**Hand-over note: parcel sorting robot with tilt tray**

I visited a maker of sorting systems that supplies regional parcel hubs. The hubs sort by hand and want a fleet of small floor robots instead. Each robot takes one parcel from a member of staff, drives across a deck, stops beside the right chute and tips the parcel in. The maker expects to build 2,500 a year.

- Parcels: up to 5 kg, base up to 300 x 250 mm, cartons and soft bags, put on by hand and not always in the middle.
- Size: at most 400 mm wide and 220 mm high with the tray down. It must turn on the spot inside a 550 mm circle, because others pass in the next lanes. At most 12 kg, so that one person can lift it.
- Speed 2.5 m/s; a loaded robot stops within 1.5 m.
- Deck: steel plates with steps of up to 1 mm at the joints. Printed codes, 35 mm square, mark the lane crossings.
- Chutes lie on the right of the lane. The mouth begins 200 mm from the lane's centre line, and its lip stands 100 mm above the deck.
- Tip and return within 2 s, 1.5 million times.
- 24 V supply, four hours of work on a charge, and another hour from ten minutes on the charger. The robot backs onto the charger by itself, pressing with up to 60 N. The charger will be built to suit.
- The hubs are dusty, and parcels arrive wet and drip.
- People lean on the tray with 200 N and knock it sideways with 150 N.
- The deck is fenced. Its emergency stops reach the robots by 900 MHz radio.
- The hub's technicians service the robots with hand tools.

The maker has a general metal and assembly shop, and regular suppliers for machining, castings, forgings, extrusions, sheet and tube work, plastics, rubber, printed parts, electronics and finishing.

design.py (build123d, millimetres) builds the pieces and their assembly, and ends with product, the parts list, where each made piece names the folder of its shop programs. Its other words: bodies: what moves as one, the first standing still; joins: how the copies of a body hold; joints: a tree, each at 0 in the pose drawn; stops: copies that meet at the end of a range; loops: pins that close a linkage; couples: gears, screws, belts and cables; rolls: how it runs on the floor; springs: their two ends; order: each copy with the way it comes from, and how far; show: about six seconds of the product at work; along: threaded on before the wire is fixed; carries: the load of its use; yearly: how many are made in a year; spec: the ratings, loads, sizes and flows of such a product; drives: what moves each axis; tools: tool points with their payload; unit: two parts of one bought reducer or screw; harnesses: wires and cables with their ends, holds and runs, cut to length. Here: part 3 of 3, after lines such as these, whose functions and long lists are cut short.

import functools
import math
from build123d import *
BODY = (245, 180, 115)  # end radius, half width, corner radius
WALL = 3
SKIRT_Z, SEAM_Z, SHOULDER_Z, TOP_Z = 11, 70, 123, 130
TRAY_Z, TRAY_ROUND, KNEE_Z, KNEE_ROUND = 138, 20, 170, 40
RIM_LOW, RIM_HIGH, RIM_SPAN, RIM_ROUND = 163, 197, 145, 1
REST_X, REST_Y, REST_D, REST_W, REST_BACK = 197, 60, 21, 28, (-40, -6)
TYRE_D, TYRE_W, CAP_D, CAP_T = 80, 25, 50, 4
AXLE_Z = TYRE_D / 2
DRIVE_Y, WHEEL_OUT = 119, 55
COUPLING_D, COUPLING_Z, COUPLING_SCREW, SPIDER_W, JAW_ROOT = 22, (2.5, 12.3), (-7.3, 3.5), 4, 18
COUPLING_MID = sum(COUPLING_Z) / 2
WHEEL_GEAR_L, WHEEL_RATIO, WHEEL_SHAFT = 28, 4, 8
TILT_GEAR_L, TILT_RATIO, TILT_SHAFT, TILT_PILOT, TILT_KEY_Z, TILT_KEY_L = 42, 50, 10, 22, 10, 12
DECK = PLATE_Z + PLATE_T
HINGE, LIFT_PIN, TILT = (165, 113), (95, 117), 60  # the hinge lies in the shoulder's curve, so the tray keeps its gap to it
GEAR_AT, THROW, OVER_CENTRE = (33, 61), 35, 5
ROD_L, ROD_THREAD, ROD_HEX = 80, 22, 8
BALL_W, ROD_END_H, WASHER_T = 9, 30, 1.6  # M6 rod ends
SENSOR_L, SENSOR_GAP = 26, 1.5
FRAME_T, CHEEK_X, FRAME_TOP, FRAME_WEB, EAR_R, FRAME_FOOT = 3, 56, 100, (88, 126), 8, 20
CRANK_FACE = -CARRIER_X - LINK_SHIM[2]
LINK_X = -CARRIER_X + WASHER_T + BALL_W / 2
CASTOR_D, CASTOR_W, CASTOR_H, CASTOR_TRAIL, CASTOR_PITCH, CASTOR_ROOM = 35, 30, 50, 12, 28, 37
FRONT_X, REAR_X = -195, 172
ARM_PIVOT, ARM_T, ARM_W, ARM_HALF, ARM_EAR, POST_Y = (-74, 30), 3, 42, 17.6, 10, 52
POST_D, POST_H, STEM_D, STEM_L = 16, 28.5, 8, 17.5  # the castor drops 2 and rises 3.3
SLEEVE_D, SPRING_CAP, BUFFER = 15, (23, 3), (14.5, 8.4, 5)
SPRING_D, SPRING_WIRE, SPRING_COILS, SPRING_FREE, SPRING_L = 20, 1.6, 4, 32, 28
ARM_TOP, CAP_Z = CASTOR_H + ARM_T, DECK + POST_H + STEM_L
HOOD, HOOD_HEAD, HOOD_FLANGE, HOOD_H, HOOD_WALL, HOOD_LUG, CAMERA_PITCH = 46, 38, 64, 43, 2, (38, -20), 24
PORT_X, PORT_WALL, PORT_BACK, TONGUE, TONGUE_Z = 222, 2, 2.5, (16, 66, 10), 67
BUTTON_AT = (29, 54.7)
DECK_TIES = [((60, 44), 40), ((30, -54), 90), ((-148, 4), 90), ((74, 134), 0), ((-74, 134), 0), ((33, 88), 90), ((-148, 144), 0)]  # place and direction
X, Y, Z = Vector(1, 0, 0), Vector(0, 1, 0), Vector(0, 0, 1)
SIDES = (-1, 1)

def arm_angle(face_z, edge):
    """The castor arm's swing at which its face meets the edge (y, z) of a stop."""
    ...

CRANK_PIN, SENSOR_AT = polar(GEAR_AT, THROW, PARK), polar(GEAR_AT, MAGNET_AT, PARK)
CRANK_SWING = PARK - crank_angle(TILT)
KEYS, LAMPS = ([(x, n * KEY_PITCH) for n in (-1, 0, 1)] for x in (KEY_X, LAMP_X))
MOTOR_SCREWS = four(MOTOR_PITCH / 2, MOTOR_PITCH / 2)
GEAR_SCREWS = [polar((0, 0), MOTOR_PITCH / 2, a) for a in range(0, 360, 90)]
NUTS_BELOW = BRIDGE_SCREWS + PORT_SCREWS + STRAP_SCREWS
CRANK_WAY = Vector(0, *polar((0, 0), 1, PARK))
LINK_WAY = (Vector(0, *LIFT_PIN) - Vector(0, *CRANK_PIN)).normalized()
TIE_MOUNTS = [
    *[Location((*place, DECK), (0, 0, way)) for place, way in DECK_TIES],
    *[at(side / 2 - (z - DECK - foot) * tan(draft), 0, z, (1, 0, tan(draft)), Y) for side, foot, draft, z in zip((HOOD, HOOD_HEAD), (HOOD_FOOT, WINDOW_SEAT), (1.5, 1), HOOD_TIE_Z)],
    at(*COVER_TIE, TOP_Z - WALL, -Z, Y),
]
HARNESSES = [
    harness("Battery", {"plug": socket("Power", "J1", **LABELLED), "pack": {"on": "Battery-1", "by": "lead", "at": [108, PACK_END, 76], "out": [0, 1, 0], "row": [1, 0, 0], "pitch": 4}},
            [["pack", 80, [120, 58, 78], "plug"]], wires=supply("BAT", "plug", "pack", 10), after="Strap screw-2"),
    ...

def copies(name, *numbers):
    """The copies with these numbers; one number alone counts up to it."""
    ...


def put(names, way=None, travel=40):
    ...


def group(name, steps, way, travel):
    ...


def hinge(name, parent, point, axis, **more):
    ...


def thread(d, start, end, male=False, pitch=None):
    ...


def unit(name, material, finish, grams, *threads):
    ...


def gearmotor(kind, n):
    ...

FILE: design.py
def drive_steps(n, out):
    inner, outer = 2 * n - 1, 2 * n
    bearing = lambda k: [f"Bearing inner-{k}", f"Bearing outer-{k}"]
    return group(f"drive {n}", [
        put(f"Drive housing-{n}"),
        *group(f"axle {n}", [put(f"Axle-{n}"), put(bearing(inner), out, 45), put(f"Inner spacer-{inner}", out), put(f"Outer spacer-{n}", out), put(bearing(outer), out)], -out, 60),
        put(f"Circlip-{n}", -out),
        *group(f"motor {n}", [
            put(gearmotor("Wheel", n)), put(f"Coupling key-{n}", -Z), put(f"Coupling hub-{n}", out), put(f"Coupling screw-{n}", Z.cross(out)), put(f"Spider-{n}", out),
        ], -out, 40),
        put(copies("Motor screw", *range(4 * n - 3, 4 * n + 1)), out, 65),
        put(f"Inner spacer-{outer}", out),
        put(f"Wheel key-{n}", -Z),
        *group(f"wheel {n}", [put(f"Hub-{n}"), {"put": [f"Tyre-{n}"], "in_place": "poured"}], out, 40),
        put(f"Wheel cap-{n}", out),
        put(f"Wheel screw-{n}", out),
    ], Z, 80)


def castor_steps(n):
    first = 4 * n - 3
    return [
        put(f"Castor guard-{n}", -Z, 60),
        put([f"Castor plate-{n}", f"Castor fork-{n}", *copies("Castor wheel", 2 * n - 1, 2 * n)], -Z),
        *[{"put": copies("Castor nut", first + i, first + i + 2), "path": [[0, s * 7, 0], [0, 0, -55]]} for i, s in enumerate(SIDES)],
        put(copies("Castor screw", *range(first, first + 4)), Z),
    ]


# The bent S355 pieces are of the cold-forming grade S355MC to EN 10149-2
MADE = {
    "Tray": ("ABS", "#f5b400 plastic"), "Lid": ("ABS", "#f5b400 plastic"),
    "Cover": ("PC-ABS", "#1f1f21 plastic"), "Skirt": ("PC-ABS", "#1f1f21 plastic"),
    "Rest": ("rubber NR", "black rubber"), "Port": ("PA6-GF30 V0", "black plastic"), "Contact": ("brass C260", "silver"),
    "Tyre": ("TPU", "black rubber"), "Hub": ("aluminium 6061-T6", "aluminium"), "Wheel cap": ("aluminium 6061-T6", "aluminium"),
    "Axle": ("alloy steel 42CrMo4", "blackened steel"), "Drive housing": ("aluminium A380", "aluminium"),
    "Inner spacer": ("free-cutting steel 11SMnPb30", "blackened steel"), "Outer spacer": ("free-cutting steel 11SMnPb30", "blackened steel"),
    "Base plate": ("aluminium 5052-H32", "aluminium"), "Tilt frame": ("structural steel S355", "zinc steel"), "Crank": ("steel C45", "zinc steel"),
    "Carrier": ("structural steel S355", "zinc steel"), "Hinge pin": ("stainless steel 303", "stainless steel"),
    "Slot flap": ("rubber EPDM", "black rubber"), "Flap frame": ("aluminium 5052-H32", "aluminium"), "Splash pan": ("ABS", "black plastic"),
    "Arm buffer": ("rubber NR", "black rubber"), "Lens ring": ("foam", "black foam"), "Contact clamp": ("ABS V0", "black plastic"),
    "Castor bridge": ("steel DC01", "zinc steel"), "Castor arm": ("structural steel S355", "zinc steel"), "Arm bracket": ("steel DC01", "zinc steel"),
    "Spring post": ("free-cutting steel 11SMnPb30", "zinc steel"), "Spring cap": ("aluminium 6061-T6", "aluminium"), "Arm spring": ("stainless steel 304", "stainless steel"),
    "Battery cradle": ("aluminium 5052-H32", "aluminium"), "Battery strap": ("structural steel S355", "zinc steel"), "Battery pad": ("foam", "black foam"),
    "Castor guard": ("ABS", "black plastic"), "Camera hood": ("ABS", "black plastic"), "Window": ("acrylic", "clear"), "Window gasket": ("foam", "black foam"),
    "Main board": ("FR4", "green plastic"), "Power board": ("FR4", "green plastic"), "Servo board": ("FR4", "green plastic"), "Light board": ("FR4", "green plastic"),
}
# Machine screws without a lock nut are bought with a nylon locking patch, which their sizes don't say
STANDARD = {
    "Press nut M3": "CLINCH M3", "Press nut M4": "CLINCH M4", "Press nut M5": "CLINCH M5", "Standoff": "STANDOFF M3x12", "Dowel": "ISO2338 4x10",
    "Bearing inner": "BEARING 6001", "Bearing outer": "BEARING 6001", "Coupling screw": "ISO4762 M3x10", "Wheel screw": "ISO10642 M5x16",
    "Drive screw": "ISO7380 M5x10", "Motor screw": "ISO4762 M4x12", "Hood screw": "ISO7380 M3x8", "Camera screw": "ISO7380 M3x12",
    "Castor screw": "ISO7380 M4x14", "Castor nut": "ISO10511 M4", "Bridge screw": "ISO7380 M4x8", "Bracket screw": "ISO7380 M4x10", "Bracket nut": "CLINCH M4", "Pivot nut": "ISO7040 M5",
    "Post screw": "ISO7380 M4x10", "Spring screw": "ISO4762 M4x25", "Frame screw": "ISO7380 M5x10", "Gearbox screw": "ISO7380 M4x8",
    "Clamp screw": "ISO4762 M4x20", "Home magnet": "MAGNET 6x3", "Sensor nut": "ISO4035 M5x0.5", "Jam nut": "ISO4035 M6", "Crank stop": "STANDOFF M5x12",
    "Link washer": "ISO7089 M6", "Link screw": "ISO7380 M6x20", "Lift screw": "ISO7380 M6x25", "Link nut": "ISO7040 M6", "Hinge screw": "ISO7380 M4x12",
    "Port screw": "ISO7380 M4x10", "Contact insert": "INSERT M4x5", "Contact screw": "ISO7380 M4x6", "Strap screw": "ISO7380 M4x10",
    "Board screw": "ISO7380 M3x8", "Skirt insert": "INSERT M4x8", "Ledge insert": "INSERT M4x8", "Skirt screw": "ISO7380 M4x12", "Cover screw": "ISO7380 M4x10",
    "Pan nut": "CLINCH M4", "Pan screw": "ISO7380 M4x8", "Contact clamp screw": "TAPPING 2.9x9.5",
    "Flap screw": "TAPPING 2.9x9.5", "Rest screw": "TAPPING 2.9x13", "Carrier nut": "CLINCH M5", "Tray screw": "ISO7380 M5x16",
}
SEEN = {"Wheel screw": "blackened steel", "Cover screw": "zinc steel", "Rest screw": "blackened steel", "Tray screw": "zinc steel", "Contact clamp screw": "zinc steel"}
WHEEL_UNIT = "brushless servo motor 42 mm, 24 V 60 W, 3000 rpm, with planetary gearbox 4:1, Hall sensors and 1000-line encoder, all open collector"
TILT_UNIT = "brushless servo motor 42 mm, 24 V 60 W, 3000 rpm, with planetary gearbox 50:1, reinforced output in two 6000 ball bearings for a side load of 750 N at 12 mm, Hall sensors and 1000-line encoder, all open collector"
CASTOR_UNIT = "twin-wheel AGV swivel castor 35, 48 high, plate 38 x 38, holes 4.5 on 28 x 28, polyurethane treads, sealed ball races in wheels and swivel, 25 kg at 3 m/s"
ROD_END_UNITS = {"Rod end": "rod end PHS6, M6 female", "Left-hand rod end": "rod end PHS6L, M6 female, left-hand"}
SWITCH_UNITS = {  # body, button and nut
    ("Power switch", "Power button", "Switch nut"): "black plastic push switch M12 x 0.75, latching, 36 V 2 A",
    ("Stop switch", "Stop button", "Stop nut"): "black plastic push switch M12 x 0.75, latching, normally closed, 36 V 2 A",
    ("Mode switch", "Mode button", "Mode nut"): "black plastic push switch M12 x 0.75, momentary, 36 V 2 A",
}

UNITS = {
    "Wheel gearbox": unit(WHEEL_UNIT, "steel", "steel", 130, *[thread(4, (*p, 0), (*p, -8)) for p in MOTOR_SCREWS]),
    "Wheel gear output": unit(WHEEL_UNIT, "steel", "steel", 70),
    "Tilt gearbox": unit(TILT_UNIT, "steel", "steel", 230, *[thread(4, (*p, 0), (*p, -8)) for p in GEAR_SCREWS]),
    "Tilt gear output": unit(TILT_UNIT, "steel", "steel", 130),
    **{f"{kind} {part}": unit(name, *data) for kind, name in (("Wheel", WHEEL_UNIT), ("Tilt", TILT_UNIT))
       for part, data in (("motor stator", ("steel", "black paint", 300)), ("motor rotor", ("steel", "steel", 110)), ("encoder", ("PA6", "dark grey plastic", 15)))},
    "Castor plate": unit(CASTOR_UNIT, "steel", "zinc steel", 50),
    "Castor fork": unit(CASTOR_UNIT, "steel", "zinc steel", 55),
    "Castor wheel": unit(CASTOR_UNIT, "TPU", "dark grey plastic", 12),
    **{piece: unit(name, "steel", "zinc steel", 19.6, thread(6, (0, 0, -ROD_END_H), (0, 0, 12 - ROD_END_H))) for piece, name in ROD_END_UNITS.items()},
    **{f"{piece} ball": unit(name, "bearing steel", "chrome", 5.4) for piece, name in ROD_END_UNITS.items()},
    "Link rod": unit("turnbuckle M6, 80 long, one end left-hand, hexagon 8", "steel", "zinc steel", 24, *[thread(6, (0, 0, s * (ROD_L / 2 - ROD_THREAD)), (0, 0, s * ROD_L / 2), True) for s in SIDES]),
    "Link shim": unit("shim ring 6 x 12 x 1, steel, DIN 988", "steel strip, cold rolled", "steel", 0.67),
    "Left-hand jam nut": unit("thin hexagon nut M6, left-hand", "steel", "zinc steel", 1.4, thread(6, (0, 0, 0), (0, 0, 3))),
    **{body: unit(name, "PA6", "black plastic", 3, thread(12, (0, 0, 0), (0, 0, -12), True, 0.75)) for (body, _, _), name in SWITCH_UNITS.items()},
    **{button: unit(name, "PA6", "black plastic", 0.4) for (_, button, _), name in SWITCH_UNITS.items()},
    **{nut: unit(name, "PA6", "black plastic", 0.2, thread(12, (0, 0, 0), (0, 0, 3), pitch=0.75)) for (_, _, nut), name in SWITCH_UNITS.items()},
    "Coupling hub": unit("clamp hub for a jaw coupling, 22 across, bore 8 with keyway, two jaws, 2 N m", "aluminium", "aluminium", 8.6, thread(3, (COUPLING_SCREW[0], -0.5, COUPLING_MID), (COUPLING_SCREW[0], -8, COUPLING_MID))),
    "Spider": unit("backlash-free spider for a jaw coupling, 16.5 across, four arms, polyurethane 98 Shore A, 2 N m", "TPU", "red plastic", 0.8),
    "Coupling key": unit("parallel key DIN6885 A 2 x 2 x 8, steel C45", "steel C45", "steel", 0.24),
    "Circlip": unit("bore circlip DIN 472 28 x 1.2, groove 29.4 x 1.3", "spring steel", "blackened steel", 1.8) | {"flexible": True},
    "Wheel key": unit("parallel key DIN6885 A 4 x 4 x 8, steel C45", "steel C45", "steel", 0.9),
    "Crank key": unit("parallel key DIN6885 A 3 x 3 x 12, steel C45", "steel C45", "steel", 0.8),
    "Hinge bush": unit("flanged plain bush 8 x 10 x 5.5, flange 15, plastic", "filled pa6 with solid lubricant", "dark grey plastic", 0.4),
    "Tray sleeve": unit("flanged compression limiter for M5, 5.5 x 8 x 7, flange 12 x 1, knurled steel", "steel", "zinc steel", 1.9),
    "Hinge spacer": unit("round spacer M8 x 10, bore 8.2, outside 14, nylon", "PA6", "white plastic", 1.1),
    "Arm bush": unit("flanged plain bush 6 x 8 x 4, flange 12, plastic", "filled pa6 with solid lubricant", "dark grey plastic", 0.2),
    "Pivot screw": unit("shoulder screw 6 x 40, M5, 12.9", "alloy steel 12.9", "blackened steel", 12.7, thread(5, (0, 0, 0), (0, 0, -9.5), True)),
    "Home sensor": unit("Hall proximity sensor M5 x 0.5, 5 V, NPN, with leads", "brass", "nickel", 3, thread(5, (0, 0, 0), (0, 0, -SENSOR_L), True, 0.5)),
    "Battery": unit("lithium titanate battery pack 10S, 24 V 4 Ah, with protection board, balancer and thermistor", "PVC", "blue plastic", 1300),
    "Camera": unit("global-shutter code-reading camera module with M12 lens, 5 V 1 W, UART", "aluminium", "blackened steel", 25, *[thread(3, (0, s * CAMERA_PITCH / 2, 0), (0, s * CAMERA_PITCH / 2, 8)) for s in SIDES]),
    "Tie mount": unit("self-adhesive cable tie mount 13 x 13", "PA6", "white plastic", 0.4),
    "Board rest": unit("self-adhesive PCB rest 8 high, base 13 x 13", "PA6", "white plastic", 0.4),
    "Lamp": unit("snap-in LED indicator, red, for a 5 mm hole, 2 V 10 mA, with leads", "PC", "red plastic", 0.3),
    "Aerial": unit("self-adhesive 900 MHz film antenna 80 x 16 with U.FL lead", "PET", "black plastic", 0.6),
}
PRESSED_ABOVE = copies("Dowel", 4)
PRESSED_BELOW = copies("Press nut M4", len(NUTS_BELOW)) + copies("Press nut M3", 2) + copies("Standoff", 12)
WHEELS = {"left wheel": 1, "right wheel": 2}
ENDS = {"front": (1, FRONT_X, "castor arm"), "rear": (2, REAR_X, "chassis")}
ARM_DROP, ARM_RISE = arm_angle(CASTOR_H, (POST_Y + POST_D / 2, DECK + POST_H)), arm_angle(ARM_TOP, (POST_Y + BUFFER[0] / 2, CAP_Z - BUFFER[2]))
SQUEEZE = 0.11  # degrees that the crank draws the tray into its rubber rests as it passes dead centre
KEY_BODIES = {"mode button 1": "Mode button-1", "stop button": "Stop button-1", "mode button 2": "Mode button-2"}

product = {
    "name": "Tilt-tray parcel sorting robot",
    "yearly": 2500,
    "pieces": {
        **{name: {"folder": name.lower().replace(" ", "_"), "material": material, "finish": finish} for name, (material, finish) in MADE.items()},
        **{name: {"bought": size} | ({"finish": SEEN[name]} if name in SEEN else {}) for name, size in STANDARD.items()},
        **UNITS,
    },
    "bodies": {
        "chassis": ["Base plate-1"],
        **{name: [f"{piece}-{n}" for piece in ("Axle", "Wheel key", "Spider", "Coupling hub", "Coupling screw", "Coupling key", "Hub", "Tyre", "Wheel cap", "Wheel screw", "Wheel gear output")]
           + copies("Bearing inner", 2 * n - 1, 2 * n) + copies("Inner spacer", 2 * n - 1, 2 * n) for name, n in WHEELS.items()},
        **{f"{name} rotor": [f"Wheel motor rotor-{n}"] for name, n in WHEELS.items()},
        "crank": ["Crank-1", "Tilt gear output-1", "Crank key-1", "Clamp screw-1", "Home magnet-1", "Rod end ball-1", "Link shim-1", "Link washer-1", "Link screw-1"],
        "tilt rotor": ["Tilt motor rotor-1"],
        "link": ["Link rod-1", "Rod end-1", "Left-hand rod end-1", "Jam nut-1", "Left-hand jam nut-1"],
        "tray": ["Carrier-1", "Lid-1", "Tray-1", *copies("Carrier nut", 4), *copies("Tray sleeve", 4), *copies("Tray screw", 4), *copies("Hinge bush", 2), "Left-hand rod end ball-1", "Link washer-2", "Lift screw-1", "Link nut-1"],
        "castor arm": ["Castor arm-1", "Castor plate-1", "Castor guard-1", *copies("Arm bush", 2), *copies("Castor screw", 4), *copies("Castor nut", 4)],
        **{f"{end} swivel": [f"Castor fork-{n}"] for end, (n, _, _) in ENDS.items()},
        **{f"castor wheel {n}": [f"Castor wheel-{n}"] for n in range(1, 5)},
        "button": ["Power button-1"],
        **{name: [copy] for name, copy in KEY_BODIES.items()},
    },
    # Of the "press" joins, nuts and standoffs are self-clinching, and the knurled inserts are set with heat
    # Of the "glue" joins, only the magnet takes glue; the others are self-adhesive
    "joins": [
        *[[name, "Base plate-1", "press"] for name in PRESSED_ABOVE + PRESSED_BELOW],
        *[[f"Bearing inner-{k}", f"Axle-{(k + 1) // 2}", "press"] for k in range(1, 5)],
        *[[f"Tyre-{n}", f"Hub-{n}", "overmould"] for n in WHEELS.values()],
        *[[name, "Skirt-1", "press"] for name in copies("Skirt insert", 8) + copies("Ledge insert", 8)],
        *[[name, "Cover-1", "snap"] for name in copies("Lamp", 3)],
        *[[name, "Tray-1", "press"] for name in copies("Tray sleeve", 4)],
        *[[name, "Port-1", "press"] for name in copies("Contact insert", 2)],
        *[[name, "Carrier-1", "press"] for name in copies("Hinge bush", 2) + copies("Carrier nut", 4)],
        *[[f"Circlip-{n}", f"Drive housing-{n}", "snap"] for n in WHEELS.values()],
        *[[name, "Tilt frame-1", "press"] for name in copies("Press nut M5", 4) + copies("Pan nut", 3) + ["Crank stop-1"]],
        *[[name, "Arm bracket-1", "press"] for name in copies("Bracket nut", 2)],
        *[[name, "Castor arm-1", "press"] for name in copies("Arm bush", 2)],
        *[[f"Coupling hub-{n}", f"Wheel gear output-{n}", "clamp"] for n in WHEELS.values()],
        ["Crank-1", "Tilt gear output-1", "clamp"],
        ["Window gasket-1", "Camera hood-1", "glue"],
        ["Window gasket-1", "Window-1", "glue"],
        ["Lens ring-1", "Window-1", "glue"],
        ["Arm buffer-1", "Spring cap-1", "glue"],
        ["Home magnet-1", "Crank-1", "glue"],
        ["Battery pad-1", "Battery strap-1", "glue"],
        ["Aerial-1", "Skirt-1", "glue"],
        ["Board rest-1", "Base plate-1", "glue"],
        *[[name, seat, "glue"] for name, seat in zip(copies("Tie mount", len(TIE_MOUNTS)), ["Base plate-1"] * len(DECK_TIES) + ["Camera hood-1"] * 2 + ["Cover-1"])],
    ],
    "joints": [
        *[hinge(name, "chassis", (0, s * (DRIVE_Y + WHEEL_OUT - TYRE_W / 2), AXLE_Z), -Y) for name, s in zip(WHEELS, SIDES)],
        *[hinge(f"{name} rotor", "chassis", (0, s * (DRIVE_Y - WHEEL_GEAR_L), AXLE_Z), -Y) for name, s in zip(WHEELS, SIDES)],
        # The crank parks on its stop; the controller ends its swing short of the other dead centre.
        hinge("crank", "chassis", (CRANK_FACE, *GEAR_AT), -X, range=[0, round(CRANK_SWING - 0.05, 1)]),
        hinge("tilt rotor", "chassis", (-CHEEK_X - TILT_GEAR_L, *GEAR_AT), -X),
        hinge("link", "crank", (LINK_X, *CRANK_PIN), X),  # both ends of the link are ball joints
        hinge("tray", "chassis", (0, *HINGE), -X, range=[-SQUEEZE, TILT]),
        # Seams and dips in the deck move this arm. Its castor presses 18 N, and 41 N at the buffer: with a full parcel the usual stop asks 22 N,
        # and the hardest 39 N. Each newton of preload takes two off the tyres, which keep two thirds of the empty robot's weight and three quarters of the loaded one's.
        hinge("castor arm", "chassis", (FRONT_X, *ARM_PIVOT), X, range=[ARM_DROP, ARM_RISE]),
        *[hinge(f"{end} swivel", parent, (x, 0, CASTOR_H - 10), Z) for end, (_, x, parent) in ENDS.items()],
        *[hinge(f"castor wheel {2 * n - (s < 0)}", f"{end} swivel", (x + CASTOR_TRAIL, s * 10, CASTOR_D / 2), -Y) for end, (n, x, _) in ENDS.items() for s in SIDES],
        {"name": "button", "type": "slide", "on": "chassis", "moves": "button", "at": [PORT_X, *BUTTON_AT], "axis": [-1, 0, 0], "range": [0, 1.5]},
        *[{"name": name, "type": "slide", "on": "chassis", "moves": name, "at": [*place, TOP_Z], "axis": [0, 0, -1], "range": [0, 1.5]} for name, place in zip(KEY_BODIES, KEYS)],
    ],
    "loops": [{"between": ["link", "tray"], "at": [LINK_X, *LIFT_PIN], "axis": [1, 0, 0]}],
    "stops": [
        {"joint": "tray", "at": -SQUEEZE, "between": ["Tray-1", "Rest-1"]},
        {"joint": "crank", "at": 0, "between": ["Crank-1", "Crank stop-1"]},
        {"joint": "castor arm", "at": ARM_DROP, "between": ["Castor arm-1", "Spring post-1"]},
        {"joint": "castor arm", "at": ARM_RISE, "between": ["Castor arm-1", "Arm buffer-1"]},
    ],
    "couples": [
        *[{"follows": f"{name} rotor", "drive": name, "ratio": WHEEL_RATIO, "between": [f"Wheel motor rotor-{n}", f"Wheel gear output-{n}"], "unit": True} for name, n in WHEELS.items()],
        {"follows": "tilt rotor", "drive": "crank", "ratio": TILT_RATIO, "between": ["Tilt motor rotor-1", "Tilt gear output-1"], "unit": True},
    ],
    # Each motor gives 0.19 N m, and 0.32 at its current limit; the tilt gearbox is rated 6 N m, 10 at peak.
    # The controller keeps the crank to that peak, and to 1 N m while the tray comes down: about 30 N on a finger under the far edge.
    # It ramps the wheels at 2.3 m/s2, which takes their rated torque with a full parcel and 0.5 N m without.
    "drives": [
        *[{"joint": name, "by": [f"Wheel motor stator-{n}", f"Wheel motor rotor-{n}"], "rated": 0.7, "peak": 1.2, "speed": 4300} for name, n in WHEELS.items()],
        {"joint": "crank", "by": ["Tilt motor stator-1", "Tilt motor rotor-1"], "rated": 6, "peak": 10, "speed": 360},
    ],
    "tools": [{"on": "Tray-1", "at": [0, 0, TRAY_Z + WALL], "payload_kg": 5}],
    "carries": [{"on": ["Tray-1"], "newtons": 50}],
    "springs": [{"copy": "Arm spring-1", "from": ["castor arm", [FRONT_X, POST_Y, ARM_TOP]], "to": ["chassis", [FRONT_X, POST_Y, ARM_TOP + SPRING_L]]}],
    "rolls": {"along": [-1, 0, 0], "wheels": [*[[name, f"Tyre-{n}"] for name, n in WHEELS.items()], *[[f"castor wheel {n}", f"Castor wheel-{n}"] for n in range(1, 5)]]},
    "harnesses": HARNESSES,
    "order": [
        put("Base plate-1"), put(PRESSED_ABOVE, Z), put(PRESSED_BELOW, -Z),
        *group("skirt", [put("Skirt-1"), put(copies("Skirt insert", 8), Z), put(copies("Ledge insert", 8), -Z), put("Aerial-1", -Y)], Z, 40), put(copies("Skirt screw", 8), -Z),
        *group("camera", [
            put("Camera hood-1"), put("Camera-1", Z), put("Light board-1", -Z, 50), put(copies("Camera screw", 2), -Z, 60), put(copies("Tie mount", 8, 9), X),
            *group("window", [put("Window-1"), put(["Window gasket-1", "Lens ring-1"], Z)], -Z, 40),
        ], Z, 90),
        put(copies("Hood screw", 2), Z, 100), put(copies("Tie mount", len(DECK_TIES)), Z, 100),
        *drive_steps(1, -Y), *drive_steps(2, Y), put(copies("Drive screw", 8), -Z),
        *group("castor 2", [put("Castor bridge-1"), *castor_steps(2)], Z, 80), put(copies("Bridge screw", 4), Z, 70),
        put("Spring post-1", Z, 70), put("Post screw-1", -Z),
        *group("castor 1", [
            put("Castor arm-1"), put("Arm bush-1", -X), put("Arm bush-2", X), *castor_steps(1),
            *group("bracket", [put("Arm bracket-1"), put(copies("Bracket nut", 2), Z)], -Z, 40), put("Pivot screw-1", -X, 60), put("Pivot nut-1", X, 20),
        ], Z, 80),
        put(copies("Bracket screw", 2), -Z), put("Arm spring-1", Z), *group("cap", [put("Spring cap-1"), put("Arm buffer-1", -Z)], Z, 40), put("Spring screw-1", Z),
        *group("port", [
            put("Port-1"), put(copies("Contact insert", 2), -X), put(["Power switch-1", "Power button-1"], X, 50), put("Switch nut-1", -X),
            put(copies("Contact", 2), -X), put("Contact clamp-1", -X), put(copies("Contact clamp screw", 2), X), put(copies("Contact screw", 2), -X),
        ], Z, 90),
        put(copies("Port screw", 2), Z, 90),
        put("Board rest-1", Z, 110), put(["Main board-1", "Power board-1", "Servo board-1"], Z, 110), put(copies("Board screw", 12), Z, 110), put("Battery cradle-1", Z, 110),
        # The chassis is wired now, while it lies open from above.
        # The tilt unit is finished and tried on the bench, where a straight driver reaches its hinge and link. It comes down over the wiring and takes three plugs.
        *group("tilt unit", [
            put("Tilt frame-1"), put(copies("Press nut M5", 4), Z, 20), put(copies("Pan nut", 3), -Z, 20), put("Crank stop-1", -X),
            put("Home sensor-1", -X), put("Sensor nut-1", -X), put("Sensor nut-2", X, 20),
            put(gearmotor("Tilt", 1), -X), put(copies("Gearbox screw", 4), X, 30), put("Crank key-1", CRANK_WAY, 12),
            *group("crank", [put("Crank-1"), put("Home magnet-1", -X)], X, 30), put("Clamp screw-1", CRANK_WAY.cross(X)),
            put("Splash pan-1", Z, 80), put(copies("Pan screw", 3), Z), put("Slot flap-1", Z), put("Flap frame-1", Z), put(copies("Flap screw", 4), Z),
            *group("link", [put("Link rod-1"), put("Left-hand jam nut-1", LINK_WAY), put(["Left-hand rod end-1", "Left-hand rod end ball-1"], LINK_WAY)], LINK_WAY, 110),
            put("Jam nut-1", -LINK_WAY), put(["Rod end-1", "Rod end ball-1"], -LINK_WAY), put("Link shim-1", -Y), put("Link washer-1", -Y), put("Link screw-1", X, 30),
            *group("carrier", [
                put("Carrier-1"), put(copies("Carrier nut", 4), -Z), put("Hinge bush-1", -X, 20), put("Hinge bush-2", X, 20),
                put("Hinge pin-1", X, 110), put("Hinge spacer-1", -X, 20), put("Hinge spacer-2", X, 20),
            ], Z, 40),
            put("Hinge screw-1", -X), put("Hinge screw-2", X),
            {"put": ["Link washer-2"], "path": [[0, 58, 0], [0, 0, 30]]}, put("Lift screw-1", X, 100), put("Link nut-1", -X, 30),
        ], Z, 110),
        put(copies("Frame screw", 4), -Z),
        put("Battery-1", Z, 110),
        *group("strap", [put("Battery strap-1"), put("Battery pad-1", -Z, 80)], Z, 110), put(copies("Strap screw", 2), Z, 110),
        *group("cover", [
            put("Cover-1"), put("Tie mount-10", -Z, 70), put(copies("Lamp", 3), Z), put(copies("Rest", 4), Z), put(copies("Rest screw", 4), Z),
            put(["Stop switch-1", *copies("Mode switch", 2), *KEY_BODIES.values()], Z), put(["Stop nut-1", *copies("Mode nut", 2)], -Z, 70),
        ], Z, 90),
        put(copies("Cover screw", 8), Z, 70),
        put("Lid-1", Z), *group("tray", [put("Tray-1"), put(copies("Tray sleeve", 4), Z, 80)], Z, 40), put(copies("Tray screw", 4), Z, 80),
    ],
    "show": [
        {"move": {"roll": 600}, "seconds": 2},
        {"move": {"crank": round(CRANK_SWING - 0.05, 1)}, "seconds": 1},
        {"move": {"crank": 0}, "seconds": 1},
        {"move": {"roll": 0}, "seconds": 2},
    ],
    "spec": {"size": [2 * BODY[0], 2 * BODY[1], RIM_HIGH], "grams": 10000, "volts": 24, "run_hours": 4,
             # The parcel's moment about the hinge, and the crank's rated torque, in N mm.
             "work": [{"drive": "crank", "by": "motor", "out": "tray", "travel": TILT, "newtons": 50 * HINGE[0], "rated": 6000}],
             # A hand leans on the tray or knocks it; a hand presses on the cover; the robot backs into its charger.
             "loads": [*[{"on": "Tray-1", "newtons": newtons, "way": list(way), "at": [0, 0, TRAY_Z + WALL]} for newtons, way in ((200, -Z), (150, X), (150, Y))],
                       {"on": "Cover-1", "newtons": 200, "way": [0, 0, -1], "at": [REST_X, REST_Y, TOP_Z]},
                       {"on": "Port-1", "newtons": 60, "way": [-1, 0, 0], "at": [PORT_X + TONGUE[0], 0, TONGUE_Z]}]},
}
